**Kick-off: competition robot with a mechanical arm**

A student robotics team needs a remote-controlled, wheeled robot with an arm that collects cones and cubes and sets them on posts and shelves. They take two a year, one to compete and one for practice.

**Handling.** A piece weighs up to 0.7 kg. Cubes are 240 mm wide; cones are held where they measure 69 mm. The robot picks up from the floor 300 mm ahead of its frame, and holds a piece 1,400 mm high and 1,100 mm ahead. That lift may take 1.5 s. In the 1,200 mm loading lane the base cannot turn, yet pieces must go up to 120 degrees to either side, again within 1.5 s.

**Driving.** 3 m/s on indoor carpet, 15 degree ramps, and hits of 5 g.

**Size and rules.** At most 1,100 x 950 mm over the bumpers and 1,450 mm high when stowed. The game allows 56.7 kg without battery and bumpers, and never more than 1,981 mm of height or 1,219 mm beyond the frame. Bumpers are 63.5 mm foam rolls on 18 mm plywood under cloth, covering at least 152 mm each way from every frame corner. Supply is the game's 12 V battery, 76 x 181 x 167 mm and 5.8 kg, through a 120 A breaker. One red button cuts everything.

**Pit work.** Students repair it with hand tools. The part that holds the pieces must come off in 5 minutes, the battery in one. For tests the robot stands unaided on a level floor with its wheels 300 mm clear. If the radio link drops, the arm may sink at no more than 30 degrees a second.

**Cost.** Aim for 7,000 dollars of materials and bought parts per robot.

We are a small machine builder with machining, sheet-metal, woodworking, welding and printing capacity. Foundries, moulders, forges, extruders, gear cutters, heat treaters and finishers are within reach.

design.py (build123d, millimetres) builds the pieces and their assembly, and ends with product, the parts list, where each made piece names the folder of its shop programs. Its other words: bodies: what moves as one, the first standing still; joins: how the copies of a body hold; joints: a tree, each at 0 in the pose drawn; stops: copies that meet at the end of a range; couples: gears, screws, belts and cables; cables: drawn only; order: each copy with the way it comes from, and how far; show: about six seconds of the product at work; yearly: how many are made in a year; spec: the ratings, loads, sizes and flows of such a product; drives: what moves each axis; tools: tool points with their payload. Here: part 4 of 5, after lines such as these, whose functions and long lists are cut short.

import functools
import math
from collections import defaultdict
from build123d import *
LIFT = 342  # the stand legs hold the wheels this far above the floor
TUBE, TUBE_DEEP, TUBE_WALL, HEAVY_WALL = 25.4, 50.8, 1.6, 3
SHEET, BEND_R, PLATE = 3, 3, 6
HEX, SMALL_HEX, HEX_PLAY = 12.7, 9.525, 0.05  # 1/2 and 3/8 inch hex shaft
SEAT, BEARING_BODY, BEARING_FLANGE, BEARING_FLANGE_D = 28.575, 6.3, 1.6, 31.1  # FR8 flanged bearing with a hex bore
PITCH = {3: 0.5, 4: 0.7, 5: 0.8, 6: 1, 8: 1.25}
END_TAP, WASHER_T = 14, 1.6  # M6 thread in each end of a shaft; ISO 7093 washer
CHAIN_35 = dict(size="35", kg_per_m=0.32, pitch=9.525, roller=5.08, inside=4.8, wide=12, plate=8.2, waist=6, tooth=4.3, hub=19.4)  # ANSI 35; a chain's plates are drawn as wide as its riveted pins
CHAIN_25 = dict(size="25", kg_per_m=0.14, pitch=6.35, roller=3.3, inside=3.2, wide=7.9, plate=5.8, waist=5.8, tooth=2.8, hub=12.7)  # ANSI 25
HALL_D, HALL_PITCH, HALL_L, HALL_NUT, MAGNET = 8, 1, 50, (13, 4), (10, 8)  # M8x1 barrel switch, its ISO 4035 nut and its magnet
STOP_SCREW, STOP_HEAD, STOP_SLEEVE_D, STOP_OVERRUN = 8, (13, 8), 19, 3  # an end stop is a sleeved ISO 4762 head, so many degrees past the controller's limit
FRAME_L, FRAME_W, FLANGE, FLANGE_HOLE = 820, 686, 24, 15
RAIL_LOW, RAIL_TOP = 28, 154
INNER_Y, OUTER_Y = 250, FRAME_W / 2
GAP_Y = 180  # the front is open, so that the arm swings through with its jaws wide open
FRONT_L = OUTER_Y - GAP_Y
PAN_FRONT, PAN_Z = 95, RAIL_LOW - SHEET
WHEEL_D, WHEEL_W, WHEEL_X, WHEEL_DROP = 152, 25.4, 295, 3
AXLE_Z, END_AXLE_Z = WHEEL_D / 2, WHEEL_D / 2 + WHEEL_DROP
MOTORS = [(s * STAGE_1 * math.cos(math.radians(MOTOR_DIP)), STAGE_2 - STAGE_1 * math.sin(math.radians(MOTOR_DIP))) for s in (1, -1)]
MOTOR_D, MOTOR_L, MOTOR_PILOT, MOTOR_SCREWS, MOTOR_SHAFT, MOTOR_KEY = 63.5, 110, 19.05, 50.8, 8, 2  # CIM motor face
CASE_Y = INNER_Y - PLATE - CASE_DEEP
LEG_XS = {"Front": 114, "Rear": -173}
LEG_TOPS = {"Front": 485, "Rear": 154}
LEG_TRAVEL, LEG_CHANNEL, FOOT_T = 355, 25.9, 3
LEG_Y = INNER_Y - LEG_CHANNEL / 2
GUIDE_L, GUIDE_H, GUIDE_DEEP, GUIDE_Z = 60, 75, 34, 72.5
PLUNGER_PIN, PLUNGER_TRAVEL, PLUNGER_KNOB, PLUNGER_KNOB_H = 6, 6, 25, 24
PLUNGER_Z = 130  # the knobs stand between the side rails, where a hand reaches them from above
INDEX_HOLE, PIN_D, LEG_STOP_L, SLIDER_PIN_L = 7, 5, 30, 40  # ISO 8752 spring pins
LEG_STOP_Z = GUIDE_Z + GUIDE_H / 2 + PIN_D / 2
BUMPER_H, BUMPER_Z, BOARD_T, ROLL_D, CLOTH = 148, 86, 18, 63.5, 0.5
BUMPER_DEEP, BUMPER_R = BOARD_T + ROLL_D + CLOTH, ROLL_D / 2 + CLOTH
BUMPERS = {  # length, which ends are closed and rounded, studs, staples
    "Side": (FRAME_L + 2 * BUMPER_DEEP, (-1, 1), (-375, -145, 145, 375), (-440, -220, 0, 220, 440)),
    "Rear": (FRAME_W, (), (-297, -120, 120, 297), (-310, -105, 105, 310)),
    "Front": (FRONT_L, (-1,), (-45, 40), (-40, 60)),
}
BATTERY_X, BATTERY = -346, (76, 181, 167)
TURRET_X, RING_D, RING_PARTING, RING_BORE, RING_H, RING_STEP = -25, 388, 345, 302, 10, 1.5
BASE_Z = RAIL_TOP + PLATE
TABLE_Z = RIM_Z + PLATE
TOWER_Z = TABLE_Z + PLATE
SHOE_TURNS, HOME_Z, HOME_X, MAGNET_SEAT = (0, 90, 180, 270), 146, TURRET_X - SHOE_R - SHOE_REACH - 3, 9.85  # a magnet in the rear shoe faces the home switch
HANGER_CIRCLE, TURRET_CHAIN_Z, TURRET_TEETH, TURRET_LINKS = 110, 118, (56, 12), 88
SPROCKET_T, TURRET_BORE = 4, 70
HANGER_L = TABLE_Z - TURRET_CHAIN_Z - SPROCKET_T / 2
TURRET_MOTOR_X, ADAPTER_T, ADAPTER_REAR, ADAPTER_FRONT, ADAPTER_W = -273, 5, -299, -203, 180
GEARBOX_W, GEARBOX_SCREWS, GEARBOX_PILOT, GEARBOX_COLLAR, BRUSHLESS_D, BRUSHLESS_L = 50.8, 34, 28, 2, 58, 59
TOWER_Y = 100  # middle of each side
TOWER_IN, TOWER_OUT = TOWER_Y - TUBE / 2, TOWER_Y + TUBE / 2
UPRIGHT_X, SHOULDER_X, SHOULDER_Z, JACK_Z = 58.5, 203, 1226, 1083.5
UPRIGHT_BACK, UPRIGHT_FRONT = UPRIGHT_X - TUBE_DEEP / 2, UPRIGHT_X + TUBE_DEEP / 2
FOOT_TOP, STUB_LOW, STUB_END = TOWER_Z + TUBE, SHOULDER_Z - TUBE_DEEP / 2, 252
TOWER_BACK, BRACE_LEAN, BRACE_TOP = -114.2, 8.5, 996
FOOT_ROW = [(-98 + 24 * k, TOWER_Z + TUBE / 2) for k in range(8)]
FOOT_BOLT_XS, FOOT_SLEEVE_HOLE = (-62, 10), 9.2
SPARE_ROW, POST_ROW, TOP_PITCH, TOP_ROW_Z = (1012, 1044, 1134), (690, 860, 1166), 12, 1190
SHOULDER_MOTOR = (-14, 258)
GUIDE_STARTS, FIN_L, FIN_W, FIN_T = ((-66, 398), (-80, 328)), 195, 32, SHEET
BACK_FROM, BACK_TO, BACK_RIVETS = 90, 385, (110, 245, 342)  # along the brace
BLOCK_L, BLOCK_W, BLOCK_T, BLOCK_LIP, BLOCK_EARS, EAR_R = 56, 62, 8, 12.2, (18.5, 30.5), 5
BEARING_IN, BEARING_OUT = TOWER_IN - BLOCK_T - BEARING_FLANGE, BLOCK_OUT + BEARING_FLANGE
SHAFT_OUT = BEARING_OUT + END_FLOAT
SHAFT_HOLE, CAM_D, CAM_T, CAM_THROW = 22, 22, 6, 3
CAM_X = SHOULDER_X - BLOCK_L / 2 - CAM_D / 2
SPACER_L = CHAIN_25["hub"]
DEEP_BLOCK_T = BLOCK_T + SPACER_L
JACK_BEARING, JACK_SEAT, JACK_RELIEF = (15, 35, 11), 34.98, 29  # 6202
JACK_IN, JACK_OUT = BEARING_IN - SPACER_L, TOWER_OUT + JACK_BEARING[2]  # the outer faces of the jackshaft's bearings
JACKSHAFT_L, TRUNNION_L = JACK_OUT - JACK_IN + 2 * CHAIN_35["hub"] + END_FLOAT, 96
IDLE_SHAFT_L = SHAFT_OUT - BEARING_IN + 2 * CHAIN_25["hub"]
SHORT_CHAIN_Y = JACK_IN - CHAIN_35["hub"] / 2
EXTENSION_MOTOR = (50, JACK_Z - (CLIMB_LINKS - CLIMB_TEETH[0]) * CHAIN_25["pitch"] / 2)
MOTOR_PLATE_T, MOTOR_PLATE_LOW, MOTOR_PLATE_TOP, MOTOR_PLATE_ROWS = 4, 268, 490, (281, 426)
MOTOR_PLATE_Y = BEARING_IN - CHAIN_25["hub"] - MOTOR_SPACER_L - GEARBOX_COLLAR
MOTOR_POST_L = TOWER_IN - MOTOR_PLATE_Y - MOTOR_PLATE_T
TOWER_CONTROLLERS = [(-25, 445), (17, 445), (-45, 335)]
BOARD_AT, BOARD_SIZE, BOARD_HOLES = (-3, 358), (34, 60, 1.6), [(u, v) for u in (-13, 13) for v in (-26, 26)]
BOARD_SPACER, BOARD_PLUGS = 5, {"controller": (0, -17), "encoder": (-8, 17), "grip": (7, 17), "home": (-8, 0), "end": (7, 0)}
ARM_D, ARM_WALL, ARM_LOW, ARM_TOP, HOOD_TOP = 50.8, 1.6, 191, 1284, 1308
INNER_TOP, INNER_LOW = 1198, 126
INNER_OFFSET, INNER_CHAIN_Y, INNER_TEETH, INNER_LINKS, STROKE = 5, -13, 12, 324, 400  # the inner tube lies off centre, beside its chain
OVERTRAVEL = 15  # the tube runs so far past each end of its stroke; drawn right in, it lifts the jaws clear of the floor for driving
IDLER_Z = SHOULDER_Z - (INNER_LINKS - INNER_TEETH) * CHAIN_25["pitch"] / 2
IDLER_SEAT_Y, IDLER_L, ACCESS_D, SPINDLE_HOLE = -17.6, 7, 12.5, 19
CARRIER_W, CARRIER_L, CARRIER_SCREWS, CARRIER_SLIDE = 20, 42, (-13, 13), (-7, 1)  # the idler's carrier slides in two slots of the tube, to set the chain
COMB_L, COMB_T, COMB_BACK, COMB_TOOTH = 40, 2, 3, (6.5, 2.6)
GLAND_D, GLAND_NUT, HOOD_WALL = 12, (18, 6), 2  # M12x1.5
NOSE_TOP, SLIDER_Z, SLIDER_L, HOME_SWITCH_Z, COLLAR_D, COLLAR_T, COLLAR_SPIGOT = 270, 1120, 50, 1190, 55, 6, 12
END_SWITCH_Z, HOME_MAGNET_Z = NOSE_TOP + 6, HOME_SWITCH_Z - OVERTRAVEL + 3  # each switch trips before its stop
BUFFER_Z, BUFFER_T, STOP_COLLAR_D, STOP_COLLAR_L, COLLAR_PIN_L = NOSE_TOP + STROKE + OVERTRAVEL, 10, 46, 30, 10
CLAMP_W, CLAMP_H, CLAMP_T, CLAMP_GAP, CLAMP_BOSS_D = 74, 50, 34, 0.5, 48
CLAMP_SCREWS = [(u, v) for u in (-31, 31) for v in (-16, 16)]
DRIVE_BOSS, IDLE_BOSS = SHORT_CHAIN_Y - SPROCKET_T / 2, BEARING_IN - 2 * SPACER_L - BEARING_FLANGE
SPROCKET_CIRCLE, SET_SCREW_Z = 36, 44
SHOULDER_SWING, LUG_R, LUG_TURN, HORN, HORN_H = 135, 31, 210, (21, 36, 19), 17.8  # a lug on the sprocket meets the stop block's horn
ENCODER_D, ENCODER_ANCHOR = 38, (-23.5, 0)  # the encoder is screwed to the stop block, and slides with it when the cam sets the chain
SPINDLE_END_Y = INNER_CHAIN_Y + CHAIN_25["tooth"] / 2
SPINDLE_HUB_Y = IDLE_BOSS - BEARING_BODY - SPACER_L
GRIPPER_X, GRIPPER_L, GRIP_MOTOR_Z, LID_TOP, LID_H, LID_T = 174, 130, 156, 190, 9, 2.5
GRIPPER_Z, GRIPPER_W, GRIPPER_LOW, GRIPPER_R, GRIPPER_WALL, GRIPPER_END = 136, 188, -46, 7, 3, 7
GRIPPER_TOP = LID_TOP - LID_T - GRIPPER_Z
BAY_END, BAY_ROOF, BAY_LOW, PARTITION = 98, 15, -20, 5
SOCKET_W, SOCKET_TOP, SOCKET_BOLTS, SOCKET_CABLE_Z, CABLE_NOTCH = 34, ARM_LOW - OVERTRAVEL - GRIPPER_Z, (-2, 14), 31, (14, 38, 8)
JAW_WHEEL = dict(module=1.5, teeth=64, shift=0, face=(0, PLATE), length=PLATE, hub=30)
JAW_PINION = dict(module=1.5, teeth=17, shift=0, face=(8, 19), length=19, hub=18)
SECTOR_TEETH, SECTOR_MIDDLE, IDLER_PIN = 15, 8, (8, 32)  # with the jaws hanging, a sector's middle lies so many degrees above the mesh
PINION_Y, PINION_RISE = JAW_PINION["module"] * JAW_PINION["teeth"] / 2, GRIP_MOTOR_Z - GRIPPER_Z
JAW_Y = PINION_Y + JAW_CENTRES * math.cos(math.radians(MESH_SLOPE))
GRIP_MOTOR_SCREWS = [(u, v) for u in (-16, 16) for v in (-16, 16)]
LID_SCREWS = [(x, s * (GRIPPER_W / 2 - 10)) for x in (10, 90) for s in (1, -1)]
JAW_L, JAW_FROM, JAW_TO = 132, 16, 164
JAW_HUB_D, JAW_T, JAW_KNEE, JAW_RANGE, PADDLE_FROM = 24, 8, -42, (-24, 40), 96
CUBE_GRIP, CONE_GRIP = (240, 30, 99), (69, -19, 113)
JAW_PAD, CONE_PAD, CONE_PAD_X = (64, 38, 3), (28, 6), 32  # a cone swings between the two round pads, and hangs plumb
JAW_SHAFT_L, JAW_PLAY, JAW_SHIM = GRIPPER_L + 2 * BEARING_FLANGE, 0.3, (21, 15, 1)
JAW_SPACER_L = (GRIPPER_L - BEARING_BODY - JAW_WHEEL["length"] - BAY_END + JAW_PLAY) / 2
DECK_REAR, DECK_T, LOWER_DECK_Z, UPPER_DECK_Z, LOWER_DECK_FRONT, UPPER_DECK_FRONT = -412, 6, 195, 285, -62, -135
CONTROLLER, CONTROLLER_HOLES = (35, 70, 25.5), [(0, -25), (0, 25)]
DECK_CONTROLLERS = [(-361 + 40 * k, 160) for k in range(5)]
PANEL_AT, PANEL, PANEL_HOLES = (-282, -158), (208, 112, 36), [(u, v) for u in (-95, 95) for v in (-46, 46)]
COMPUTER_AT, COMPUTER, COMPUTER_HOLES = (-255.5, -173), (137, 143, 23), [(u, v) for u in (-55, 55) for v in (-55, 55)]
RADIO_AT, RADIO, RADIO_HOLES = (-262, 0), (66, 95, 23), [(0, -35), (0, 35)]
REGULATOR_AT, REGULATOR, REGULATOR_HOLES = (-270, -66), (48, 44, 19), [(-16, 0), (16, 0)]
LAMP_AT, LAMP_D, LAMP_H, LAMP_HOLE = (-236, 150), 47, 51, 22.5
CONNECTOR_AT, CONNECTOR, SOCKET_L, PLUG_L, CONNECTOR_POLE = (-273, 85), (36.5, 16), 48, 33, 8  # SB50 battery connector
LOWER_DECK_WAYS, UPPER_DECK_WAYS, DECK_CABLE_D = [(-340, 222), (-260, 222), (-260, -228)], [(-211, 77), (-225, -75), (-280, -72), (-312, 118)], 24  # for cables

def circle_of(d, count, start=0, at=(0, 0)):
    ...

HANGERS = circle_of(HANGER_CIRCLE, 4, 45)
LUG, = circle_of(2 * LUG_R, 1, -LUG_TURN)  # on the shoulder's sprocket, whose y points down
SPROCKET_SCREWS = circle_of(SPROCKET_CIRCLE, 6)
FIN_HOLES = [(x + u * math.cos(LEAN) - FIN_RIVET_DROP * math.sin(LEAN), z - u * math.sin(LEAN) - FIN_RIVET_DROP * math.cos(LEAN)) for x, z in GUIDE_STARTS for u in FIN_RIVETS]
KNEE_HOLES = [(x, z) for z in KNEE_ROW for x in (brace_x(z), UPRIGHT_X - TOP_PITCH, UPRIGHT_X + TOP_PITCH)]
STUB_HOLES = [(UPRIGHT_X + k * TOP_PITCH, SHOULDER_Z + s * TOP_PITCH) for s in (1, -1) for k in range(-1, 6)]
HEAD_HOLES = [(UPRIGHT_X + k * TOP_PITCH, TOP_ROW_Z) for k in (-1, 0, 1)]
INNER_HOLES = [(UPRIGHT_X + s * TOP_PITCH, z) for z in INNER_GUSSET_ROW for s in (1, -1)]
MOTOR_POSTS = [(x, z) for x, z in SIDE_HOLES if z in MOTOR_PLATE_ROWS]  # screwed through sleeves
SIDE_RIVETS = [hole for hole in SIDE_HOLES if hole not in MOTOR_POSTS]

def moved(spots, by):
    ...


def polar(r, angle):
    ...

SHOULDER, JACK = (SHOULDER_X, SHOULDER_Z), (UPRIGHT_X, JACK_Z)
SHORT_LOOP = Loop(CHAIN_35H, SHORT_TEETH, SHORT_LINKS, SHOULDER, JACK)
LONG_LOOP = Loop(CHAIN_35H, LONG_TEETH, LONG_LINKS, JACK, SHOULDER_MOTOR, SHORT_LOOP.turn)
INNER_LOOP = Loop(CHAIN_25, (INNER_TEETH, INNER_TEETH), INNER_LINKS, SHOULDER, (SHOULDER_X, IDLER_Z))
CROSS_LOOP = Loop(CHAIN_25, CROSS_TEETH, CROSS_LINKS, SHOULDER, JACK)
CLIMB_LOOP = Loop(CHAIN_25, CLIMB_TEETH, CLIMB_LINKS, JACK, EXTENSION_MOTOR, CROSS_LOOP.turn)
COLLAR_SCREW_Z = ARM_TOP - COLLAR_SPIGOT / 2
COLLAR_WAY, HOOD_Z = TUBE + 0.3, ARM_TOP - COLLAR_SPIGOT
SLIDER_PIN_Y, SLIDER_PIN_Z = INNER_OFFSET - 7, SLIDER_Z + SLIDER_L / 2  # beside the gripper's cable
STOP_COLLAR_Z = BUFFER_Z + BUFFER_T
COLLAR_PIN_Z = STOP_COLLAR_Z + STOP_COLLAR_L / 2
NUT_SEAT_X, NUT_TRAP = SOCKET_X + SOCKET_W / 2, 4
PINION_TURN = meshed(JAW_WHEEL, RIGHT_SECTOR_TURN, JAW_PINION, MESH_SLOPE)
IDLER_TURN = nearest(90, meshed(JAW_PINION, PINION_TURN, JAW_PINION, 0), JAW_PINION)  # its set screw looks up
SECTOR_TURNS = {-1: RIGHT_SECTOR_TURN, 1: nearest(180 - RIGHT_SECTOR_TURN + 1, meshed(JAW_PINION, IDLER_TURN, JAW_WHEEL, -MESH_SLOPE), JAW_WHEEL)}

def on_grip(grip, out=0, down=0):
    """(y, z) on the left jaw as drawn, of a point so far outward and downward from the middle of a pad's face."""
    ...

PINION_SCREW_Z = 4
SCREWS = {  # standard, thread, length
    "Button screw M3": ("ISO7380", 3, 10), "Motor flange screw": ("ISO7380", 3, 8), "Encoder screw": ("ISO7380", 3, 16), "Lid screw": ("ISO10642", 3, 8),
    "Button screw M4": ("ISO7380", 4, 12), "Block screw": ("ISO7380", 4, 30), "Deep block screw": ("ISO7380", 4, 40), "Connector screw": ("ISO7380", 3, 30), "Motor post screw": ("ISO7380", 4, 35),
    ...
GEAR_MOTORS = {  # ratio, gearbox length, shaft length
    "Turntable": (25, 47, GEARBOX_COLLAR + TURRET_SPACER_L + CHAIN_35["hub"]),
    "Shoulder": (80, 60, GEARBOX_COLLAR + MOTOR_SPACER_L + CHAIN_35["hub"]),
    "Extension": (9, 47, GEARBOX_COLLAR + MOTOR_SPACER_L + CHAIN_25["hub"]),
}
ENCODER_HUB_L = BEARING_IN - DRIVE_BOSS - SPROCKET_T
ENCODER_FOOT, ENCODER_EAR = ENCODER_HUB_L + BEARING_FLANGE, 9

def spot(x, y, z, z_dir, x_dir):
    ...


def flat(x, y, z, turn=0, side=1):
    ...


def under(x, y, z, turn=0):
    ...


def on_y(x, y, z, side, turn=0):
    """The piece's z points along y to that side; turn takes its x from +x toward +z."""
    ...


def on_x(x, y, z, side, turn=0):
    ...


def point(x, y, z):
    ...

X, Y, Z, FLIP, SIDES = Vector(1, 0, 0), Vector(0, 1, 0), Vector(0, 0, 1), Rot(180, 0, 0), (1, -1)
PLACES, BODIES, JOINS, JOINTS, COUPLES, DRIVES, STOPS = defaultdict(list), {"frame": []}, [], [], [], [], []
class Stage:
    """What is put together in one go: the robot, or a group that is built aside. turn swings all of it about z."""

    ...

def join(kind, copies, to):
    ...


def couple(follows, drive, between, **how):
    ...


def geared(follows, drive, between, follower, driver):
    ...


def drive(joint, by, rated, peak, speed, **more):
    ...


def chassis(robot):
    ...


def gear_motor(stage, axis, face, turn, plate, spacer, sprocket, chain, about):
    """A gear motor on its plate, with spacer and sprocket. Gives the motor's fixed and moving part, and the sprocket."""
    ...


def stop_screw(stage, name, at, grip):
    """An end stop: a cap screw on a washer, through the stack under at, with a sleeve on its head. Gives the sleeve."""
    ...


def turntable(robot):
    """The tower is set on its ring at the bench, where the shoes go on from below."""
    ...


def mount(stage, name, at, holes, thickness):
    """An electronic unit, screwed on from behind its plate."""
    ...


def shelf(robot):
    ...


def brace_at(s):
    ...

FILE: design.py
def tower_side(name, s):
    """Four tubes, riveted to their gussets."""
    side, y, face = Stage(name, "turret"), s * TOWER_Y, s * (TOWER_OUT + SHEET)
    plate = on_y(0, max(face, s * TOWER_OUT), 0, -1)
    rivets = lambda kind, holes: side.put(kind, *[on_y(x, face, z, s) for x, z in holes])
    side.put("Base gusset", plate)
    side.put("Foot tube", on_x(TOWER_BACK, y, TOWER_Z + TUBE / 2, 1, 90), way=-s * Y)
    rivets("Frame rivet", FOOT_ROW)
    side.put("Foot sleeve", *[flat(x, y, TOWER_Z) for x in FOOT_BOLT_XS], travel=30)
    upright, = side.put("Upright", flat(UPRIGHT_X, y, FOOT_TOP, 90 - 90 * s), way=-s * Y, travel=30)
    side.put("Brace", brace_at(s), way=-s * Y, travel=30)
    rivets("Tower rivet", SIDE_RIVETS)
    side.put("Crush sleeve", *[on_y(x, s * TOWER_IN, z, s) for x, z in MOTOR_POSTS], way=-s * Y, travel=30)
    side.put("Brace gusset", plate, way=s * Y)
    rivets("Tower rivet", KNEE_HOLES)
    side.put("Top gusset", plate, way=s * Y)
    rivets("Head rivet", HEAD_HOLES)
    stub, = side.put("Pivot stub", on_x(UPRIGHT_BACK, y, SHOULDER_Z, 1, -90), way=-s * Y, travel=30)
    rivets("Head rivet", STUB_HOLES[::2])
    side.put("Inner gusset", on_y(0, max(s * TOWER_IN, s * (TOWER_IN - SHEET)), 0, -1), way=-s * Y)
    side.put("Head rivet", *[on_y(x, s * (TOWER_IN - SHEET), z, -s) for x, z in HEAD_HOLES + INNER_HOLES + STUB_HOLES[::2]])
    side.put("Crush sleeve", *[on_y(x, s * TOWER_IN, z, s) for x, z in [(UPRIGHT_X, z) for z in POST_ROW] + [(CAM_X, SHOULDER_Z)]], travel=30)
    for (x, z), tube, along, shaft, turn in ((JACK, upright, 90, "jackshaft" if s > 0 else "extension jackshaft", (SHORT_LOOP if s > 0 else CROSS_LOOP).turn),
                                             (SHOULDER, stub, 0, "arm" if s > 0 else "spindle", 0)):
        screws = []
        for out in SIDES:
            deep = shaft == "jackshaft" and out < 0
            face_at = on_y(x, y + out * (TUBE / 2 + (DEEP_BLOCK_T if deep else BLOCK_T)), z, out, along)
            kind = {("jackshaft", 1): "Jack block", ("jackshaft", -1): "Deep bearing block", ("arm", -1): "Stop block"}.get((shaft, out * s), "Bearing block")
            half = side.put(kind, face_at * FLIP, way=out * Y)
            join("clamp", half, tube)
            if shaft == "jackshaft":
                join("press", side.bearing("Jack bearing", on_y(x, (JACK_OUT if out > 0 else JACK_IN) - out * JACK_BEARING[2], z, out), shaft), half[0])
            else:
                join("press", side.bearing("Hex bearing", face_at, shaft, out * (along - turn)), half[0])
            screws.append(("Deep block screw" if deep else "Block screw", *[face_at * Pos(u * BLOCK_EARS[0], -BLOCK_EARS[1]) for u in SIDES]))
        for pair in screws:
            side.put(*pair)
    side.put("Tension cam", on_y(CAM_X, s * TOWER_OUT, SHOULDER_Z - CAM_THROW, s, 90))
    side.put("Long button screw M5", on_y(CAM_X, s * (TOWER_OUT + CAM_T), SHOULDER_Z, s))
    side.put("Washer M5", on_y(CAM_X, s * TOWER_IN, SHOULDER_Z, -s))
    side.put("Lock nut M5", on_y(CAM_X, s * (TOWER_IN - 1), SHOULDER_Z, -s))
    return side


def near_side():
    """Carries the shoulder's motor, jackshaft and encoder."""
    side, chain_y, end = tower_side("near side", 1), JACK_OUT + CHAIN_35["hub"] / 2, (JACK_IN + JACK_OUT + JACKSHAFT_L) / 2
    shaft = lambda y, face: on_y(JACK[0], y, JACK_Z, face, SHORT_LOOP.turn)
    side.put("Tower post", *[on_y(UPRIGHT_X, TOWER_IN, z, -1) for z in POST_ROW])
    side.put("Tower post screw", *[on_y(UPRIGHT_X, TOWER_OUT, z, 1) for z in POST_ROW])
    side.put("Motor post screw", *[on_y(x, TOWER_OUT + SHEET, z, 1) for x, z in MOTOR_POSTS])
    side.put("Washer M4", *[on_y(x, TOWER_IN, z, -1) for x, z in MOTOR_POSTS])
    side.put("Lock nut M4", *[on_y(x, TOWER_IN - 0.8, z, -1) for x, z in MOTOR_POSTS])
    side.put("Chain guide", *[flat(x, TOWER_OUT + SHEET, z) * Rot(0, BRACE_LEAN, 0) for x, z in GUIDE_STARTS], way=Y)
    side.put("Guide rivet", *[on_y(x, TOWER_OUT + SHEET + FIN_T, z, 1) for x, z in FIN_HOLES])
    side.put("Jackshaft", shaft(end - JACKSHAFT_L, 1), body="jackshaft", travel=JACKSHAFT_L)
    outer, = side.put("Sprocket 35 12T", shaft(chain_y, 1), body="jackshaft")
    inner, = side.put("Sprocket 35 12T", shaft(SHORT_CHAIN_Y, -1), body="jackshaft")
    side.cap(shaft(end, 1), "jackshaft")
    side.cap(shaft(end - JACKSHAFT_L, -1), "jackshaft")
    side.hinge("jackshaft", (JACK[0], TOWER_Y, JACK_Z), -Y)
    motor, pinion = gear_motor(side, "Shoulder", on_y(SHOULDER_MOTOR[0], TOWER_OUT, SHOULDER_MOTOR[1], 1, 180), 180 - LONG_LOOP.turn, SHEET, "Motor spacer", "Sprocket 35 12T", CHAIN_35, -Y)
    couple("shoulder gearbox", "jackshaft", [pinion, outer], belt=side.wind("Long chain", on_y(JACK[0], chain_y, JACK_Z, -1, LONG_LOOP.heading)))
    # 80:1 and 30:12, set by the current limit. The peak pulls each chain with 2,200 N, of 2,500 allowed, and presses each 6202 with 3,490 N, of 3,750
    drive("shoulder", motor, 65, 100, 150, brake=True)
    encoder = on_y(SHOULDER_X, BEARING_IN - ENCODER_HUB_L, SHOULDER_Z, 1)
    side.unit(-Y, 25, ("Shoulder encoder", encoder), ("Shoulder encoder hub", encoder, "arm"))
    side.put("Encoder anchor screw", encoder * Pos(*ENCODER_ANCHOR, ENCODER_EAR) * FLIP)
    return side, inner


def far_side():
    """Carries the extension's motor and jackshaft, three motor controllers and the sensor board."""
    side, hub = tower_side("far side", -1), CHAIN_25["hub"]
    shaft = lambda y, face: on_y(JACK[0], -y, JACK_Z, face, CROSS_LOOP.turn)
    side.put("Extension jackshaft", shaft(SHAFT_OUT, 1), body="extension jackshaft", travel=IDLE_SHAFT_L)
    climb, = side.put("Sprocket 25 24T", shaft(BEARING_IN - hub / 2, 1), body="extension jackshaft", travel=30)
    cross, = side.put("Sprocket 25 22T", shaft(BEARING_IN - 1.5 * hub, 1), body="extension jackshaft")
    side.cap(shaft(SHAFT_OUT, -1), "extension jackshaft")
    side.cap(shaft(SHAFT_OUT - IDLE_SHAFT_L, 1), "extension jackshaft")
    side.hinge("extension jackshaft", (JACK[0], -TOWER_Y, JACK_Z), -Y)
    plate, inside = Stage("motor plate", "turret"), lambda at, up=0: on_y(at[0], up - MOTOR_PLATE_Y, at[1], 1, 180)
    plate.put("Motor plate", on_y(0, -MOTOR_PLATE_Y, 0, -1))
    plate.put("Motor post", *[on_y(x, MOTOR_POST_L - TOWER_IN, z, -1) for x, z in MOTOR_POSTS])
    plate.put("Button screw M4", *[inside(at) for at in MOTOR_POSTS])
    motor, pinion = gear_motor(plate, "Extension", on_y(EXTENSION_MOTOR[0], -MOTOR_PLATE_Y, EXTENSION_MOTOR[1], -1), CLIMB_LOOP.turn, MOTOR_PLATE_T, "Motor spacer", "Sprocket 25 24T", CHAIN_25, -Y)
    for at in TOWER_CONTROLLERS:
        mount(plate, "Motor controller", inside(at), CONTROLLER_HOLES, MOTOR_PLATE_T)
    plate.put("Board spacer", *[inside(at) for at in moved(BOARD_HOLES, BOARD_AT)])
    plate.put("Sensor board", inside(BOARD_AT, BOARD_SPACER))
    plate.put("Button screw M3", *[inside(at, BOARD_SPACER + BOARD_SIZE[2]) for at in moved(BOARD_HOLES, BOARD_AT)])
    side.take(plate, Y, 40)
    side.put("Motor post screw", *[on_y(x, -TOWER_OUT - SHEET, z, -1) for x, z in MOTOR_POSTS])
    couple("extension gearbox", "extension jackshaft", [pinion, climb], belt=side.wind("Climbing chain", on_y(JACK[0], hub / 2 - BEARING_IN, JACK_Z, -1, CLIMB_LOOP.heading)))
    drive("extension", motor, 250, 500, 600, brake=True, **{"with": "shoulder"})  # 9:1 on a 12-tooth sprocket
    return side, cross


def gripper():
    hand, front = Stage("gripper", "inner tube"), GRIPPER_X + GRIPPER_L
    origin, lid_z = flat(GRIPPER_X, 0, GRIPPER_Z), GRIPPER_Z + GRIPPER_TOP
    flange = on_x(front, -PINION_Y, GRIP_MOTOR_Z, 1)
    housing, = hand.put("Gripper housing", origin)
    # The inserts are melted in, not pressed cold
    join("press", hand.put("Insert M3", *[flat(GRIPPER_X + x, y, lid_z) for x, y in LID_SCREWS], *[flange * Pos(u, v) for u, v in GRIP_MOTOR_SCREWS]), housing)
    nuts = [hand.place("Lock nut M5", on_x(GRIPPER_X + NUT_SEAT_X, INNER_OFFSET, GRIPPER_Z + z, 1)) for z in SOCKET_BOLTS]
    hand.lead(nuts, 8 * X, -60 * Z)
    jaws, wheels, wheel_x = {1: "left jaw", -1: "right jaw"}, {}, GRIPPER_X + BAY_END - JAW_PLAY + JAW_SPACER_L
    for s, body in jaws.items():
        on_shaft = lambda x, side: on_x(x, s * JAW_Y, GRIPPER_Z, side, SECTOR_TURNS[s])
        wheels[s], = hand.put("Jaw wheel", on_shaft(wheel_x, 1), body=body, way=Z, travel=80)
        hand.lead([hand.place("Jaw spacer", on_shaft(wheel_x, -1), body)], -12 * X, -60 * Z)
        hand.put("Jaw spacer", on_shaft(wheel_x + JAW_WHEEL["length"], 1), body=body)
        finger = Stage(body + " group", body)
        blade, = finger.put(body.capitalize(), flat(GRIPPER_X, s * JAW_Y, GRIPPER_Z))
        for name, grip, x, t in (("Jaw pad", CUBE_GRIP, (PADDLE_FROM + JAW_TO) / 2, JAW_PAD[2]), ("Cone pad", CONE_GRIP, CONE_PAD_X, CONE_PAD[1])):
            (y, z), (across, up) = on_grip(grip, t), polar(1, math.radians(grip[1]))
            join("glue", finger.put(name, spot(GRIPPER_X + x, s * (JAW_Y + y), GRIPPER_Z + z, (0, -s * across, up), (1, 0, 0))), blade)
        hand.take(finger, -Z, 70)
        ends = [on_shaft(GRIPPER_X, -1), on_shaft(front, 1)]
        hand.put("Jaw shim", ends[0] * Pos(0, 0, -BEARING_BODY - JAW_SHIM[2]), body=body)
        for end in ends:
            join("glue", hand.bearing("Hex bearing", end, body), housing)
        hand.put("Jaw shaft", on_shaft(GRIPPER_X - BEARING_FLANGE, 1), body=body, travel=JAW_SHAFT_L + 5)
        for end in ends:
            hand.cap(end * Pos(0, 0, BEARING_FLANGE), body)
    seat = lambda y, turn: on_x(front - GRIPPER_END - 0.5, y, GRIP_MOTOR_Z, -1, turn)
    set_screw = lambda shaft_r: Pos(shaft_r + SCREWS["Set screw M4"][2], 0, PINION_SCREW_Z) * Rot(0, 90, 0)
    idler = hand.place("Jaw pinion", seat(PINION_Y, IDLER_TURN), "grip idler")
    hand.lead([idler], -10 * Y, 50 * Z)
    hand.put("Idler pin", on_x(front - IDLER_PIN[1] + 0.5, PINION_Y, GRIP_MOTOR_Z, 1), body="grip idler", travel=IDLER_PIN[1] + 5)
    hand.put("Set screw M4", seat(PINION_Y, IDLER_TURN) * set_screw(IDLER_PIN[0] / 2), body="grip idler")
    motor, at = Stage("grip motor group", "grip motor"), lambda turn: on_x(front, -PINION_Y, GRIP_MOTOR_Z, -1, turn)
    pair = motor.unit(X, 25, ("Grip motor", at(90), "inner tube"), ("Grip motor shaft", at(PINION_TURN)))
    pinion, = motor.put("Jaw pinion", seat(-PINION_Y, PINION_TURN), travel=30)
    motor.put("Set screw M4", seat(-PINION_Y, PINION_TURN) * set_screw(3))
    hand.take(motor, X, 40)
    hand.put("Motor flange screw", *[flange * Pos(u, v, 3) for u, v in GRIP_MOTOR_SCREWS])
    hand.put("Gripper lid", flat(GRIPPER_X, 0, lid_z))
    hand.put("Lid screw", *[flat(GRIPPER_X + x, y, LID_TOP) for x, y in LID_SCREWS])
    hand.hinge("gripper", (SHOULDER_X, JAW_Y, GRIPPER_Z), X, moves="left jaw", range=list(JAW_RANGE))
    hand.hinge("right jaw", (SHOULDER_X, -JAW_Y, GRIPPER_Z), X)
    hand.hinge("grip idler", (front, PINION_Y, GRIP_MOTOR_Z), X)
    hand.hinge("grip motor", (front, -PINION_Y, GRIP_MOTOR_Z), X)
    geared("grip idler", "gripper", [idler, wheels[1]], JAW_PINION, JAW_WHEEL)
    geared("grip motor", "grip idler", [pinion, idler], JAW_PINION, JAW_PINION)
    geared("right jaw", "grip motor", [wheels[-1], pinion], JAW_WHEEL, JAW_PINION)
    drive("gripper", pair, 10, 20, 85)  # 3 N m through 64:17; each jaw then presses a cone with 44 N, a cube with 50
    return hand, housing


def telescope():
    """The inner tube with its chain, which is closed round both sprockets at the bench; all of it goes down the arm's bore together."""
    inner, along = Stage("telescope", "inner tube"), lambda z, y=0: flat(SHOULDER_X, y, z)
    bar, = inner.put("Inner tube", along(INNER_LOW, INNER_OFFSET))
    slider, = inner.put("Slider", along(SLIDER_Z), travel=INNER_TOP - SLIDER_Z + 5)
    join("press", inner.put("Slider pin", on_x(SHOULDER_X - SLIDER_PIN_L / 2, SLIDER_PIN_Y, SLIDER_PIN_Z, 1), travel=50), bar)
    comb, = inner.put("Chain comb", on_y(SHOULDER_X, INNER_CHAIN_Y + COMB_T / 2, SLIDER_PIN_Z, -1), way=-X)
    join("glue", [comb], slider)
    join("glue", inner.put("Cable bush", along(INNER_TOP, INNER_OFFSET)), bar)
    join("glue", inner.put("Switch magnet", *[on_y(SHOULDER_X, INNER_OFFSET - TUBE / 2, z, -1) for z in (HOME_MAGNET_Z, END_SWITCH_Z + STROKE)]), bar)
    collar, = inner.put("Stop collar", along(STOP_COLLAR_Z), way=Y, travel=40)
    join("glue", [collar], bar)
    join("press", inner.put("Collar pin", *[on_x(SHOULDER_X + s * (TUBE / 2 - TUBE_WALL), INNER_OFFSET, COLLAR_PIN_Z, s) for s in SIDES]), bar)
    buffer, = inner.put("Stroke buffer", along(BUFFER_Z), way=Y, travel=40)
    join("glue", [buffer], collar)
    turn, seat = Stage("idler group", "arm"), on_y(SHOULDER_X, IDLER_SEAT_Y, IDLER_Z, 1)
    carrier, = turn.put("Idler carrier", seat)
    idler, = turn.put("Idler", on_y(SHOULDER_X, INNER_CHAIN_Y, IDLER_Z, -1, INNER_LOOP.turn), body="idler", way=Y)
    join("press", turn.put("Idler stud", seat), carrier)
    inner.take(turn, -Y, 25)
    sprocket, = inner.put("Spindle sprocket", on_y(SHOULDER_X, INNER_CHAIN_Y, SHOULDER_Z, -1), body="spindle")
    chain = inner.wind("Arm chain", on_y(SHOULDER_X, INNER_CHAIN_Y, SHOULDER_Z, -1, INNER_LOOP.heading), body="arm")
    couple("spindle", "extension", [sprocket, comb], belt=chain, ratio=360 / (INNER_TEETH * CHAIN_25["pitch"]))
    couple("idler", "spindle", [idler, sprocket], belt=chain)
    return inner, bar, buffer


def arm():
    stage, hub = Stage("arm group", "arm"), CHAIN_25["hub"]
    along, wall = lambda z, y=0: flat(SHOULDER_X, y, z), lambda z: on_y(SHOULDER_X, -ARM_D / 2, z, -1)
    axis = lambda y, side: on_y(SHOULDER_X, y, SHOULDER_Z, side)
    tube, = stage.put("Arm tube", along(ARM_LOW))
    nose, = stage.put("Nose guide", along(ARM_LOW), way=-Z, travel=NOSE_TOP - ARM_LOW + 5)
    join("glue", [nose], tube)
    inner, bar, buffer = telescope()
    stage.take(inner, Z, ARM_TOP - INNER_LOW + 10)
    stage.put("Washer M5", *[wall(IDLER_Z + z) for z in CARRIER_SCREWS])
    stage.put("Carrier screw", *[wall(IDLER_Z + z) * Pos(0, 0, 1) for z in CARRIER_SCREWS])
    join("snap", stage.put("Tube bushing", on_x(SHOULDER_X + TUBE / 2, INNER_OFFSET, GRIPPER_Z + SOCKET_CABLE_Z, 1), body="inner tube"), bar)
    idle_half, = stage.put("Idle clamp", axis(0, -1), travel=40)
    spindle = Stage("spindle group", "spindle")
    spindle.put("Spindle", axis(SPINDLE_END_Y, -1))
    spindle.put("Shaft spacer", axis(-SPINDLE_HUB_Y + SPACER_L, -1), travel=115)
    spindle.put("Shaft spacer", axis(-SPINDLE_HUB_Y, -1), travel=100)
    spindle.bearing("Hex bearing", axis(-IDLE_BOSS, -1), "spindle", body="arm", travel=85)
    cross, = spindle.put("Sprocket 25 22T", axis(1.5 * hub - BEARING_IN, -1), travel=80)
    spindle.put("Shaft spacer", axis(SPACER_L - BEARING_IN, -1), travel=65)
    stage.take(spindle, -Y, 50)
    stage.put("Spindle washer", axis(SPINDLE_END_Y, 1), body="spindle", travel=45)
    stage.step([stage.place("Shaft end screw", axis(SPINDLE_END_Y + WASHER_T, 1), "spindle")], Y, 55)
    plate = Stage("shoulder sprocket group", "arm")
    wheel, = plate.put("Shoulder sprocket", axis(DRIVE_BOSS, 1))
    lug = stop_screw(plate, "Lug screw", axis(DRIVE_BOSS + SPROCKET_T, 1) * Pos(*LUG) * Rot(0, 0, -LUG_TURN), SPROCKET_T)
    drive_half = Stage("drive clamp group", "arm")
    clamp, = drive_half.put("Drive clamp", axis(0, 1))
    drive_half.put("Trunnion", axis(SHAFT_OUT - TRUNNION_L, 1), travel=35)
    drive_half.put("Trunnion set screw", axis(0, 1) * Pos(0, -HEX / 2 - SCREWS["Trunnion set screw"][2], SET_SCREW_Z) * Rot(90, 0, 0))
    drive_half.take(plate, Y, 95)
    drive_half.put("Button screw M5", *[axis(DRIVE_BOSS + SPROCKET_T, 1) * Pos(u, v) for u, v in SPROCKET_SCREWS])
    stage.take(drive_half, Y, 40)
    join("clamp", [clamp, idle_half], tube)
    stage.put("Clamp screw", *[axis(-CLAMP_T, -1) * Pos(u, v) for u, v in CLAMP_SCREWS])
    head = Stage("arm head", "arm")
    hood, = head.put("Cable hood", along(HOOD_Z, INNER_OFFSET))
    head.put("Gland nut", flat(SHOULDER_X, INNER_OFFSET, HOOD_Z + HOOD_WALL, 90), way=-Y, travel=30)
    head.put("Cable gland", under(SHOULDER_X, INNER_OFFSET, HOOD_Z))
    join("glue", head.put("Top collar", along(HOOD_Z), travel=45), hood)
    stage.take(head, Z, 45)
    stage.put("Collar screw", wall(COLLAR_SCREW_Z))
    for z, tie_z in ((HOME_SWITCH_Z, HOME_SWITCH_Z), (END_SWITCH_Z, NOSE_TOP)):
        switch, = stage.put("Arm switch", along(z), way=-Y)
        join("tie", [switch, tube], stage.wind("Cable tie", along(tie_z), "tied"))
    hand, housing = gripper()
    stage.take(hand, -Z, 80)
    stage.put("Socket bolt", *[on_x(GRIPPER_X, INNER_OFFSET, GRIPPER_Z + z, -1) for z in SOCKET_BOLTS], body="inner tube")
    stage.hinge("shoulder", (SHOULDER_X, 0, SHOULDER_Z), -Y, on="turret", moves="arm", range=[0, SHOULDER_SWING + STOP_OVERRUN])
    JOINTS.append({"name": "extension", "type": "slide", "on": "arm", "moves": "inner tube", "at": point(SHOULDER_X, INNER_OFFSET, ARM_LOW), "axis": [0, 0, -1], "range": [-OVERTRAVEL, STROKE + OVERTRAVEL]})
    STOPS.extend([{"joint": "extension", "at": STROKE + OVERTRAVEL, "between": [buffer, nose]}, {"joint": "extension", "at": -OVERTRAVEL, "between": [housing, tube]},
                  {"joint": "shoulder", "at": SHOULDER_SWING + STOP_OVERRUN, "between": [lug, "Stop block-1"]}])
    stage.hinge("spindle", (SHOULDER_X, INNER_CHAIN_Y, SHOULDER_Z), -Y)
    stage.hinge("idler", (SHOULDER_X, INNER_CHAIN_Y, IDLER_Z), -Y)
    return stage, wheel, cross


def tower():
    stage = Stage("tower", "turret")
    (near, small), (limb, big, spindle_wheel), (far, cross_wheel) = near_side(), arm(), far_side()
    stage.take(near, Y, 25)
    stage.take(limb, -Y, 330)
    stage.cap(on_y(SHOULDER_X, SHAFT_OUT, SHOULDER_Z, 1), "arm")
    stage.take(far, -Y, 190)
    stage.cap(on_y(SHOULDER_X, -SHAFT_OUT, SHOULDER_Z, -1), "spindle")
    stage.put("Tower post screw", *[on_y(UPRIGHT_X, -TOWER_OUT, z, -1) for z in POST_ROW])
    couple("jackshaft", "shoulder", [small, big], belt=stage.wind("Short chain", on_y(SHOULDER_X, SHORT_CHAIN_Y, SHOULDER_Z, -1, SHORT_LOOP.heading)))
    couple("extension jackshaft", "spindle", [cross_wheel, spindle_wheel], belt=stage.wind("Cross chain", on_y(SHOULDER_X, 1.5 * CHAIN_25["hub"] - BEARING_IN, SHOULDER_Z, -1, CROSS_LOOP.heading)))
    back = brace_at(0) * Plane((-TUBE / 2, 0, 0), x_dir=Z, z_dir=-X).location
    stage.put("Back plate", back)
    stage.put("Tower rivet", *[back * Pos(u, s * TOWER_Y, SHEET) for u in BACK_RIVETS for s in SIDES])
    table = Stage("table", "turret")
    table.put("Top plate", flat(TURRET_X, 0, TABLE_Z))
    table.put("Hanger", *[under(TURRET_X + u, v, TABLE_Z) for u, v in HANGERS])
    table.put("Countersunk screw M5", *[flat(TURRET_X + u, v, TOWER_Z) for u, v in HANGERS])
    table.put("Cable liner", flat(TURRET_X, 0, TABLE_Z - HANGER_L), way=-Z, travel=HANGER_L + 10)
    wheel, = table.put("Turntable sprocket", under(TURRET_X, 0, TABLE_Z - HANGER_L))
    table.put("Button screw M5", *[under(TURRET_X + u, v, TABLE_Z - HANGER_L - SPROCKET_T) for u, v in HANGERS])
    stage.take(table, -Z, 200)
    for s in SIDES:
        stage.put("Foot bolt", *[under(x, s * TOWER_Y, TABLE_Z) for x in FOOT_BOLT_XS])
        for name, z in (("Washer M6", FOOT_TOP), ("Lock nut M6", FOOT_TOP + WASHER_T)):
            stage.lead([stage.place(name, flat(x, s * TOWER_Y, z)) for x in FOOT_BOLT_XS], (FOOT_TOP + 14.2 - z) * Z, -22 * s * Y, (z - FOOT_TOP - 14) * Z, -200 * X)
    return stage, wheel


LEG_SWITCH_Y = LEG_CHANNEL + 1 - INNER_Y


def stand_legs(robot):
    """A stand for level floors. Two people lift the frame by its bumpers while a third draws the plungers from above, so that no hand goes under it.

    Until the leg switch reports the legs up, the controller keeps the turntable within 70 degrees and 60 degrees a second, and the arm within its rated torque.
    The shoulder's brake isn't bound by this: when the red button is pressed, it can stop a moving arm with up to 100 N m.
    So restricted, the robot tips at 8.5 degrees in its worst pose (at 2 with the full swing). On its wheels it bears 22 in any pose.
    """
    for k, (s, side) in enumerate(((1, "left"), (-1, "right"))):
        for n, (end, x) in enumerate(LEG_XS.items()):
            name, guide, pin = f"{side} {end.lower()} leg", f"Leg guide-{2 * k + n + 1}", f"Plunger pin-{2 * k + n + 1}"
            leg = Stage(name + " group", name)
            tube, = leg.put(f"{end} leg", flat(x, s * LEG_Y, FOOT_T - LIFT, 90 - 90 * s))
            if name == "right rear leg":  # the magnet faces the leg switch only when the leg is up
                magnet = leg.place("Switch magnet", on_y(x, s * (LEG_Y - TUBE / 2 + TUBE_WALL), GUIDE_Z - LEG_TRAVEL, s))
                leg.lead([magnet], s * Y, -80 * Z)
                join("glue", [magnet], tube)
            plugs = leg.put("Leg plug", flat(x, s * LEG_Y, -LIFT), way=-Z) + leg.put("Leg plug", under(x, s * LEG_Y, LEG_TOPS[end]), way=Z)
            stop = leg.put("Leg stop", on_y(x, s * (LEG_Y + TUBE / 2), LEG_STOP_Z, -s), travel=35)
            join("press", plugs + stop, tube)
            robot.take(leg, Z, LIFT + UPPER_DECK_Z)
            robot.steps[-1]["aside"] = {pin: [0, s * PLUNGER_TRAVEL, 0]}
            JOINTS.append({"name": name + " pin", "type": "slide", "on": "frame", "moves": name + " pin", "at": point(x, s * LEG_Y, PLUNGER_Z), "axis": [0, s, 0], "range": [0, PLUNGER_TRAVEL]})
            JOINTS.append({"name": name, "type": "slide", "on": "frame", "moves": name, "at": point(x, s * LEG_Y, GUIDE_Z), "axis": [0, 0, 1], "range": [0, LEG_TRAVEL],
                           "after": {name + " pin": PLUNGER_TRAVEL}, "holds_by": [pin, tube], "comes_out": True})
            STOPS.append({"joint": name, "at": 0, "between": [stop[0], guide]})


def battery(robot):
    pack = Stage("battery group")
    case, lid = pack.unit(Z, 25, ("Battery", flat(BATTERY_X, 0, RAIL_LOW)), ("Battery lid", flat(BATTERY_X, 0, RAIL_LOW + BATTERY[2] - 12)))
    join("tie", [lid], pack.wind("Battery handle", flat(BATTERY_X, 0, RAIL_LOW), "tied"))
    robot.take(pack, Z, 290)
    join("tie", [lid, "Belly pan-1"], robot.wind("Battery strap", flat(BATTERY_X, 0, PAN_Z), "tied"))


def bumpers(robot):
    front_y = GAP_Y + FRONT_L / 2
    places = [("Rear", on_x(-FRAME_L / 2, 0, BUMPER_Z, -1))] + [("Front", on_x(FRAME_L / 2, s * front_y, BUMPER_Z, 1, 90 - 90 * s)) for s in SIDES]
    for k, (kind, at) in enumerate(places + [("Side", on_y(0, s * OUTER_Y, BUMPER_Z, s)) for s in SIDES]):
        bumper, (studs, staples) = Stage(f"bumper {k + 1}"), BUMPERS[kind][2:]
        at = at * Rot(0, 0, 180) if kind == "Side" and Plane(at).y_dir.Z < 0 else at
        board, = bumper.put(f"{kind} bumper board", at)
        bumper.put("Bumper stud", *[at * Pos(u, 0, BOARD_T) for u in studs], travel=35)
        join("glue", bumper.put(f"{kind} foam roll", *[at * Pos(0, s * (BUMPER_H / 2 - BUMPER_R), BOARD_T + ROLL_D / 2) for s in SIDES]), board)
        join("glue", bumper.put(f"{kind} bumper cover", at, travel=BUMPER_DEEP + 5), board)
        bumper.put("Staple", *[at * Pos(u, s * BUMPER_H / 2, BOARD_T / 2) * Rot(-90 * s, 0, 0) for u in staples for s in SIDES], travel=10)
        robot.take(bumper, Plane(at).z_dir, 30)
        for u in studs:  # each nut comes down past the rail's flange, between the wheels and belts
            seat = at * Pos(u, 0, -SHEET) * FLIP
            moves = [Plane(seat).z_dir * (42 if kind == "Side" and abs(u) < WHEEL_X else 21.5), 85 * Z]
            robot.lead([robot.place("Lock nut M6", seat)], *moves, *[math.copysign(250, seat.position.Y) * Y] * (kind == "Rear"))


def whole_robot():
    robot = Stage("robot")
    chassis(robot)
    turntable(robot)
    shelf(robot)
    stand_legs(robot)
    battery(robot)
    bumpers(robot)
    return robot.steps


ORDER = whole_robot()


# ---- Wiring ----

CABLES, BEND = [], 3.6  # bend radius, in diameters
PAIR, PHASES = ("red", "black"), ("red", "black", "white")


def wire(d, colours, *stations):
    """Cores side by side along a way with rounded corners. stations: a body's name, then the corners that it carries."""
    bodies, corners = [], []
    for station in stations:
        if isinstance(station, str):
            body = station
        else:
            bodies.append(body)
            corners.append(Vector(point(*station)))
    runs = [b - a for a, b in zip(corners, corners[1:])]
    ways = [run.normalized() for run in runs]
    room = [run.length * (0.95 if k in (0, len(runs) - 1) else 0.48) for k, run in enumerate(runs)]
    through = [(bodies[0], corners[0], ways[0])]
    for k, (came, goes) in enumerate(zip(ways, ways[1:])):
        back = min(max(BEND * d * math.tan(math.radians(came.get_angle(goes)) / 2), d), room[k], room[k + 1])
        through += [(bodies[k + 1], corners[k + 1] - came * back, came), (bodies[k + 1], corners[k + 1] + goes * back, goes)]
    through.append((bodies[-1], corners[-1], ways[-1]))
    for n, colour in enumerate(colours):
        aside = Vector(1, 1, 1) * 0.72 * d * (n - (len(colours) - 1) / 2)
        shift = lambda k, way: aside - way * aside.dot(way) if k in (0, len(through) - 1) else aside
        CABLES.append({"d": d, "finish": f"{colour} plastic", "through": [
            [body, [round(c, 2) for c in at + shift(k, way)], [round(c, 4) for c in way]] for k, (body, at, way) in enumerate(through)]})

def wire_chassis():
    power_z, bus_z, panel_z = (LOWER_DECK_Z + DECK_T + h for h in (6, 14, 16))
    panel_y, port_z = PANEL_AT[1] + PANEL[1] / 2, UPPER_DECK_Z + DECK_T + 11
    xs = [x for x, y in DECK_CONTROLLERS]
    near, far = (DECK_CONTROLLERS[0][1] + s * (CONTROLLER[1] / 2 - 2) for s in (-1, 1))
    post_x, post_z = BATTERY_X - 26, RAIL_LOW + BATTERY[2] - 6
    (joint_x, joint_y), pole_z = CONNECTOR_AT, UPPER_DECK_Z + DECK_T + CONNECTOR[1] / 2
    plus, minus, plug_x, socket_x = joint_y + CONNECTOR_POLE, joint_y - CONNECTOR_POLE, joint_x - PLUG_L + 6, joint_x + SOCKET_L - 6
    # The battery's two leads and their plug leave with it; no other cable crosses the shaft that it is lifted through
    wire(8, ["red"], "frame", (post_x, 78, post_z), (post_x, 78, 240), (post_x, plus, pole_z), (plug_x, plus, pole_z))
    wire(8, ["black"], "frame", (post_x, -78, post_z), (post_x, -78, 240), (-358, minus - 14, 250), (-358, minus, pole_z), (plug_x, minus, pole_z))
    wire(8, ["red"], "frame", (socket_x, plus, pole_z), (-200, plus, pole_z), (-200, 193, pole_z), (-290, 193, pole_z), (-334, 193, 311))
    wire(8, ["red"], "frame", (-364, 131, 311), (*UPPER_DECK_WAYS[3], 311), (*UPPER_DECK_WAYS[3], 260), (-232, 70, 260), (-232, -25, 272), (-262, -110, 272), (-305, -143, 272),
         (-358, -143, 272), (-358, -143, 233))
    wire(8, ["black"], "frame", (socket_x, minus, pole_z), (-207, minus, pole_z), (-207, minus, 250), (-207, -120, 264), (-290, -173, 264), (-364, -173, 264), (-364, -173, 233))
    for k, x in enumerate(xs):  # in front of the turntable's motor, then along the row
        lane, row, z = -231 + 7 * k, 104, panel_z + 7 * (4 - k) * (k < 4)
        wire(3.5, PAIR, "frame", (lane, panel_y, panel_z), (lane, panel_y + 40, z), (lane, row - 24 * (k > 2), z), *[(x + 30, row, z)] * (k < 3), (x, row, power_z), (x, near, power_z))
    for k, x in enumerate(xs[:4]):
        s, (u, v), (hole_x, hole_y) = 1 if k < 2 else -1, MOTORS[1 - k % 2], LOWER_DECK_WAYS[k // 2]
        down, low = hole_x + (5 if k % 2 else -5), 40 + 7 * (k % 2)
        wire(3.5, PAIR, "frame", (x, far, power_z), (x, far + 13, power_z), (down, hole_y, power_z + 4), (down, hole_y, low), (-200, 40 * s + 20, low),
             (u, 55 * s, low), (u, 55 * s, AXLE_Z + v), (u, s * (CASE_Y - MOTOR_L), AXLE_Z + v))
    outlet = BASE_Z + ADAPTER_T + GEAR_MOTORS["Turntable"][1] + 26
    for d, colours, z, dx in ((3.5, PHASES, power_z, -3), (3, ["grey"], bus_z, 7)):
        wire(d, colours, "frame", (xs[4] + dx, far, z), (xs[4] + dx, far + 20, z), (xs[4] + dx, far + 20, z + 38), (xs[4] + dx, 75, z + 38),
             (TURRET_MOTOR_X + dx, 62, outlet), (TURRET_MOTOR_X + dx, BRUSHLESS_D / 2 + 1, outlet))
    power, bus, network, lamp = (COMPUTER_AT[0] + u for u in (-40, -15, 10, 35))
    port_y, radio_y, (way_x, way_y) = COMPUTER_AT[1] + COMPUTER[1] / 2 - 4, 4 - RADIO[1] / 2, UPPER_DECK_WAYS[1]
    (up_x, up_y), (box_x, box_y), box_z = UPPER_DECK_WAYS[2], REGULATOR_AT, LOWER_DECK_Z + DECK_T + REGULATOR[2] - 4
    wire(2.5, PAIR, "frame", (power, panel_y, panel_z), (power, panel_y + 9, panel_z), (power, panel_y + 9, 245), (up_x - 3, up_y - 4, 262), (up_x - 3, up_y - 4, port_z), (power, up_y - 16, port_z), (power, port_y, port_z))
    wire(2, PAIR, "frame", (box_x + 7, panel_y, panel_z), (box_x + 7, panel_y + 8, panel_z), (box_x + 7, panel_y + 8, box_z + 18), (box_x + 7, box_y, box_z + 18), (box_x + 7, box_y, box_z))
    wire(2, PAIR, "frame", (box_x - 7, box_y, box_z), (box_x - 7, box_y, port_z), (RADIO_AT[0] - 15, radio_y, port_z))
    wire(5, ["blue"], "frame", (network, port_y, port_z), (RADIO_AT[0] + 15, radio_y, port_z))
    wire(2, PAIR, "frame", (lamp, port_y, port_z), (lamp, way_y, port_z), (lamp, way_y, 242), (*LAMP_AT, 242), (*LAMP_AT, UPPER_DECK_Z + DECK_T - 32))
    wire(3, ["yellow"], "frame", (bus, port_y, port_z), (bus, way_y, port_z), (way_x - 5, way_y, port_z), (way_x - 5, way_y, 250), (xs[4], 108, 250), (xs[4], 108, bus_z), (xs[4], near, bus_z))
    for k in range(4):
        y, out = (far, 13) if k % 2 else (near, -13)
        wire(3, ["yellow"], "frame", (xs[k] - 5, y, bus_z), (xs[k] - 5, y + out, bus_z), (xs[k + 1] - 5, y + out, bus_z), (xs[k + 1] - 5, y, bus_z))
    hole_x, hole_y = LOWER_DECK_WAYS[2]
    to_sockets = lambda dx, dy, x: [(hole_x + dx, hole_y + dy, 255), (way_x, way_y + dx, 255), (way_x, way_y + dx, 333), (x, port_y - 8, 333), (x, port_y - 8, port_z + 6)]
    for s in SIDES:
        y = s * (CASE_Y - 4.5)
        wire(3, ["grey"], "frame", (0, y, AXLE_Z - 27), (0, y, 35), (-120, 60 * s - 80, 35), (hole_x + 7 * s, hole_y + 5, 35), *to_sockets(7 * s, 5, -250 + 10 * s))
    home_x, leg_y = HOME_X - HALL_L, LEG_SWITCH_Y + HALL_L
    wire(3, ["grey"], "frame", (home_x, 0, HOME_Z), (home_x - 12, 0, HOME_Z), (home_x - 12, -60, HOME_Z - 8), (hole_x + 7, hole_y - 3, HOME_Z - 8), *to_sockets(7, -3, -225))
    wire(3, ["grey"], "frame", (LEG_XS["Rear"], leg_y, GUIDE_Z), (LEG_XS["Rear"], leg_y + 16, GUIDE_Z), (-225, leg_y + 16, GUIDE_Z), (hole_x - 7, hole_y - 3, GUIDE_Z), *to_sockets(-7, -3, -290))

    # Through the turntable's centre, to the tower
    def up_the_middle(dx, y, z):
        return [(TURRET_X + dx / 2, y / 4, z), "turret", (TURRET_X + dx / 2, y / 4, TURRET_CHAIN_Z), (TURRET_X + dx, y, FOOT_TOP)]

    socket_y = 6 - MOTOR_PLATE_Y
    for (x, z), dx in zip(TOWER_CONTROLLERS, (0, 12, -12)):
        inlet = z - CONTROLLER[1] / 2 + 2
        wire(3.5, PAIR, "frame", (hole_x + dx / 2, panel_y - PANEL[1], panel_z), (hole_x + dx / 2, hole_y - 1, panel_z), (hole_x + dx / 2, hole_y - 1, 54),
             *up_the_middle(dx, -18, 54), *[(TURRET_X + dx - 32, -18, up) for up in (FOOT_TOP + 26, 284)],  # behind the shoulder motor's brake
             *[(TURRET_X + dx, -18, inlet - 18)] * (dx >= 0), (x, socket_y, inlet - 18), (x, socket_y, inlet))
    x, z = TOWER_CONTROLLERS[2]
    wire(3, ["yellow"], "frame", (xs[0] + 5, far, bus_z), (xs[0] + 5, far + 14, bus_z), (LOWER_DECK_WAYS[0][0], 216, bus_z), (LOWER_DECK_WAYS[0][0], 216, 62),
         *up_the_middle(-6, -26, 62), (x, socket_y + 8, z - 75), (x, socket_y + 8, z - CONTROLLER[1] / 2 + 2))
    x, z = plug_at("controller")
    wire(5, ["grey"], "frame", *to_sockets(0, 6, -275)[::-1], (hole_x, hole_y + 6, 62), *up_the_middle(6, -26, 62), (x, -44, FOOT_TOP + 18), (x, -44, z - 57), (x, -26, z), (x, BOARD_TOP_Y, z))


BOARD_TOP_Y = BOARD_SPACER + BOARD_SIZE[2] - MOTOR_PLATE_Y


def plug_at(name):
    return BOARD_AT[0] - BOARD_PLUGS[name][0], BOARD_AT[1] + BOARD_PLUGS[name][1]


def wire_tower():
    power_y, bus_y, end = 6 - MOTOR_PLATE_Y, 14 - MOTOR_PLATE_Y, CONTROLLER[1] / 2 - 2
    (x0, z0), (x1, z1), (x2, z2) = TOWER_CONTROLLERS
    outlets = ((*SHOULDER_MOTOR, TOWER_OUT - GEAR_MOTORS["Shoulder"][1] - 26), (*EXTENSION_MOTOR, GEAR_MOTORS["Extension"][1] + 26 - MOTOR_PLATE_Y))
    for (x, z), (u, w, v) in zip(TOWER_CONTROLLERS, outlets):
        for d, colours, y, dx in ((3.5, PHASES, power_y + 1, -3), (3, ["grey"], bus_y, 7)):
            wire(d, colours, "turret", (x + dx, y, z + end), (x + dx, y, z + end + 20), (u + dx, v, z + end + 20), (u + dx, v, w + BRUSHLESS_D / 2 + 1))
    wire(3, ["yellow"], "turret", (x2, bus_y, z2 + end), (x2, bus_y, z2 + end + 12), (x0 - 5, bus_y, z0 - end - 12), (x0 - 5, bus_y, z0 - end))
    wire(3, ["yellow"], "turret", (x0 - 5, bus_y, z0 + end), (x0 - 5, bus_y, z0 + end + 14), (x1 - 5, bus_y, z1 + end + 14), (x1 - 5, bus_y, z1 + end))
    to_board = lambda name, y: [(plug_at(name)[0], y, plug_at(name)[1] + 60), (plug_at(name)[0], y, plug_at(name)[1]), (plug_at(name)[0], BOARD_TOP_Y, plug_at(name)[1])]
    front, rear = UPRIGHT_X + 16, UPRIGHT_X - 16  # either side of the tower's posts, to which the cables are tied
    wire(3, ["grey"], "turret", (SHOULDER_X - 14, 70, SHOULDER_Z + 13), (105, 70, SHOULDER_Z + 13), (105, 32, SHOULDER_Z), (front, 32, 1190), (front, 32, 560), *to_board("encoder", -24))

    # The arm's cables pass the shoulder beside the idle clamp's boss; a loop between the uprights pays out what its swing draws
    def slack(lane, y):
        return [(SHOULDER_X - 38, lane, SHOULDER_Z + 9), "turret", (front + 25, lane, SHOULDER_Z + 9), (front, y, 1140), (front, y, 900), (UPRIGHT_X, y - 28, 900),
                (UPRIGHT_X, y - 28, 1135), (rear - 14, y - 28, 1135), (rear, y - 20, 560)]

    # The gripper's cable is a spiral inside the inner tube, which stretches by the stroke; its straight tail is fast in the gland
    exit_z, socket_z, motor_y = GRIPPER_Z + SOCKET_CABLE_Z, GRIP_MOTOR_Z, 8 - PINION_Y
    notch_y, notch_z = CABLE_NOTCH[0], GRIPPER_Z + CABLE_NOTCH[1] + 3.5
    power_x, signal_x = (GRIPPER_X + GRIPPER_L + socket for socket in (107, 121))
    middle, spiral_z, pitch, turns = (SHOULDER_X, INNER_OFFSET), exit_z + 50, 8, 30
    spiral = [(x, y, spiral_z + k * pitch / 4) for k, (x, y) in enumerate(circle_of(18, 4, 45, middle) * turns)]
    wire(5, ["black"], "inner tube", (power_x, motor_y, socket_z), (power_x, notch_y + 4, socket_z), (power_x - 70, notch_y, notch_z), (GRIPPER_X + BAY_END - 12, notch_y, notch_z),
         (SHOULDER_X + 32, INNER_OFFSET, exit_z), (*middle, exit_z), (*middle, spiral_z - 15), *spiral,
         (*middle, spiral_z + turns * pitch + 15), "arm", (*middle, HOOD_TOP - 8), (SHOULDER_X, -42, HOOD_TOP - 8), (SHOULDER_X - 17, -42, SHOULDER_Z + 36), *slack(-42, 10),
         (x2, -14, z2 + end + 22), (x2, power_y, z2 + end + 22), (x2, power_y, z2 + end))
    wire(3, ["grey"], "inner tube", (signal_x, motor_y, socket_z), (signal_x, notch_y + 6, socket_z), (power_x - 18, notch_y + 3, socket_z + 5))
    wire(3, ["grey"], "turret", (rear, -10, 560), *to_board("grip", -24))
    skin = -ARM_D / 2 - 2
    beside_clamp = lambda lane: [(SHOULDER_X - 12, lane, SHOULDER_Z - 48), (SHOULDER_X - 38, lane, SHOULDER_Z - 22)]
    wire(2.5, ["grey"], "arm", (SHOULDER_X, skin, END_SWITCH_Z + 10), (SHOULDER_X, skin, END_SWITCH_Z + 30), (SHOULDER_X - 10, skin + 2, NOSE_TOP + 70), (SHOULDER_X - 10, skin + 2, HOME_SWITCH_Z - 80),
         *beside_clamp(-38), *slack(-38, 0), *to_board("end", -18))
    wire(2.5, ["grey"], "arm", (SHOULDER_X, skin, HOME_SWITCH_Z - 10), (SHOULDER_X, skin, HOME_SWITCH_Z - 42), (SHOULDER_X, -46, HOME_SWITCH_Z - 42),
         *beside_clamp(-46), *slack(-46, -4), *to_board("home", -18))


wire_chassis()
wire_tower()


# ---- What each piece is ----

AL, AL_SHEET, AL_HARD, STEEL = "aluminium 6061-T6", "aluminium 5052-H32", "aluminium 7075-T6", "steel C45"
PLATE_GREY, DARK = "#cbcbc0 paint", "#3c3c3c paint"


def made(material, finish, *threads):
    return {"material": material, "finish": finish, **({"threads": list(threads)} if threads else {})}


def bought(name, finish, material, grams=None, threads=(), **more):
    return {"bought": name, "finish": finish, "material": material, **({"grams": grams} if grams else {}), **({"threads": list(threads)} if threads else {}), **more}


def thread(d, start, end, at=(0, 0), male=False, pitch=None):
    return {"male": male, "d": d, "pitch": pitch or PITCH[d], "from": [*at, start], "to": [*at, end]}


def tapped(d, start, end, spots):
    return [thread(d, start, end, at) for at in spots]
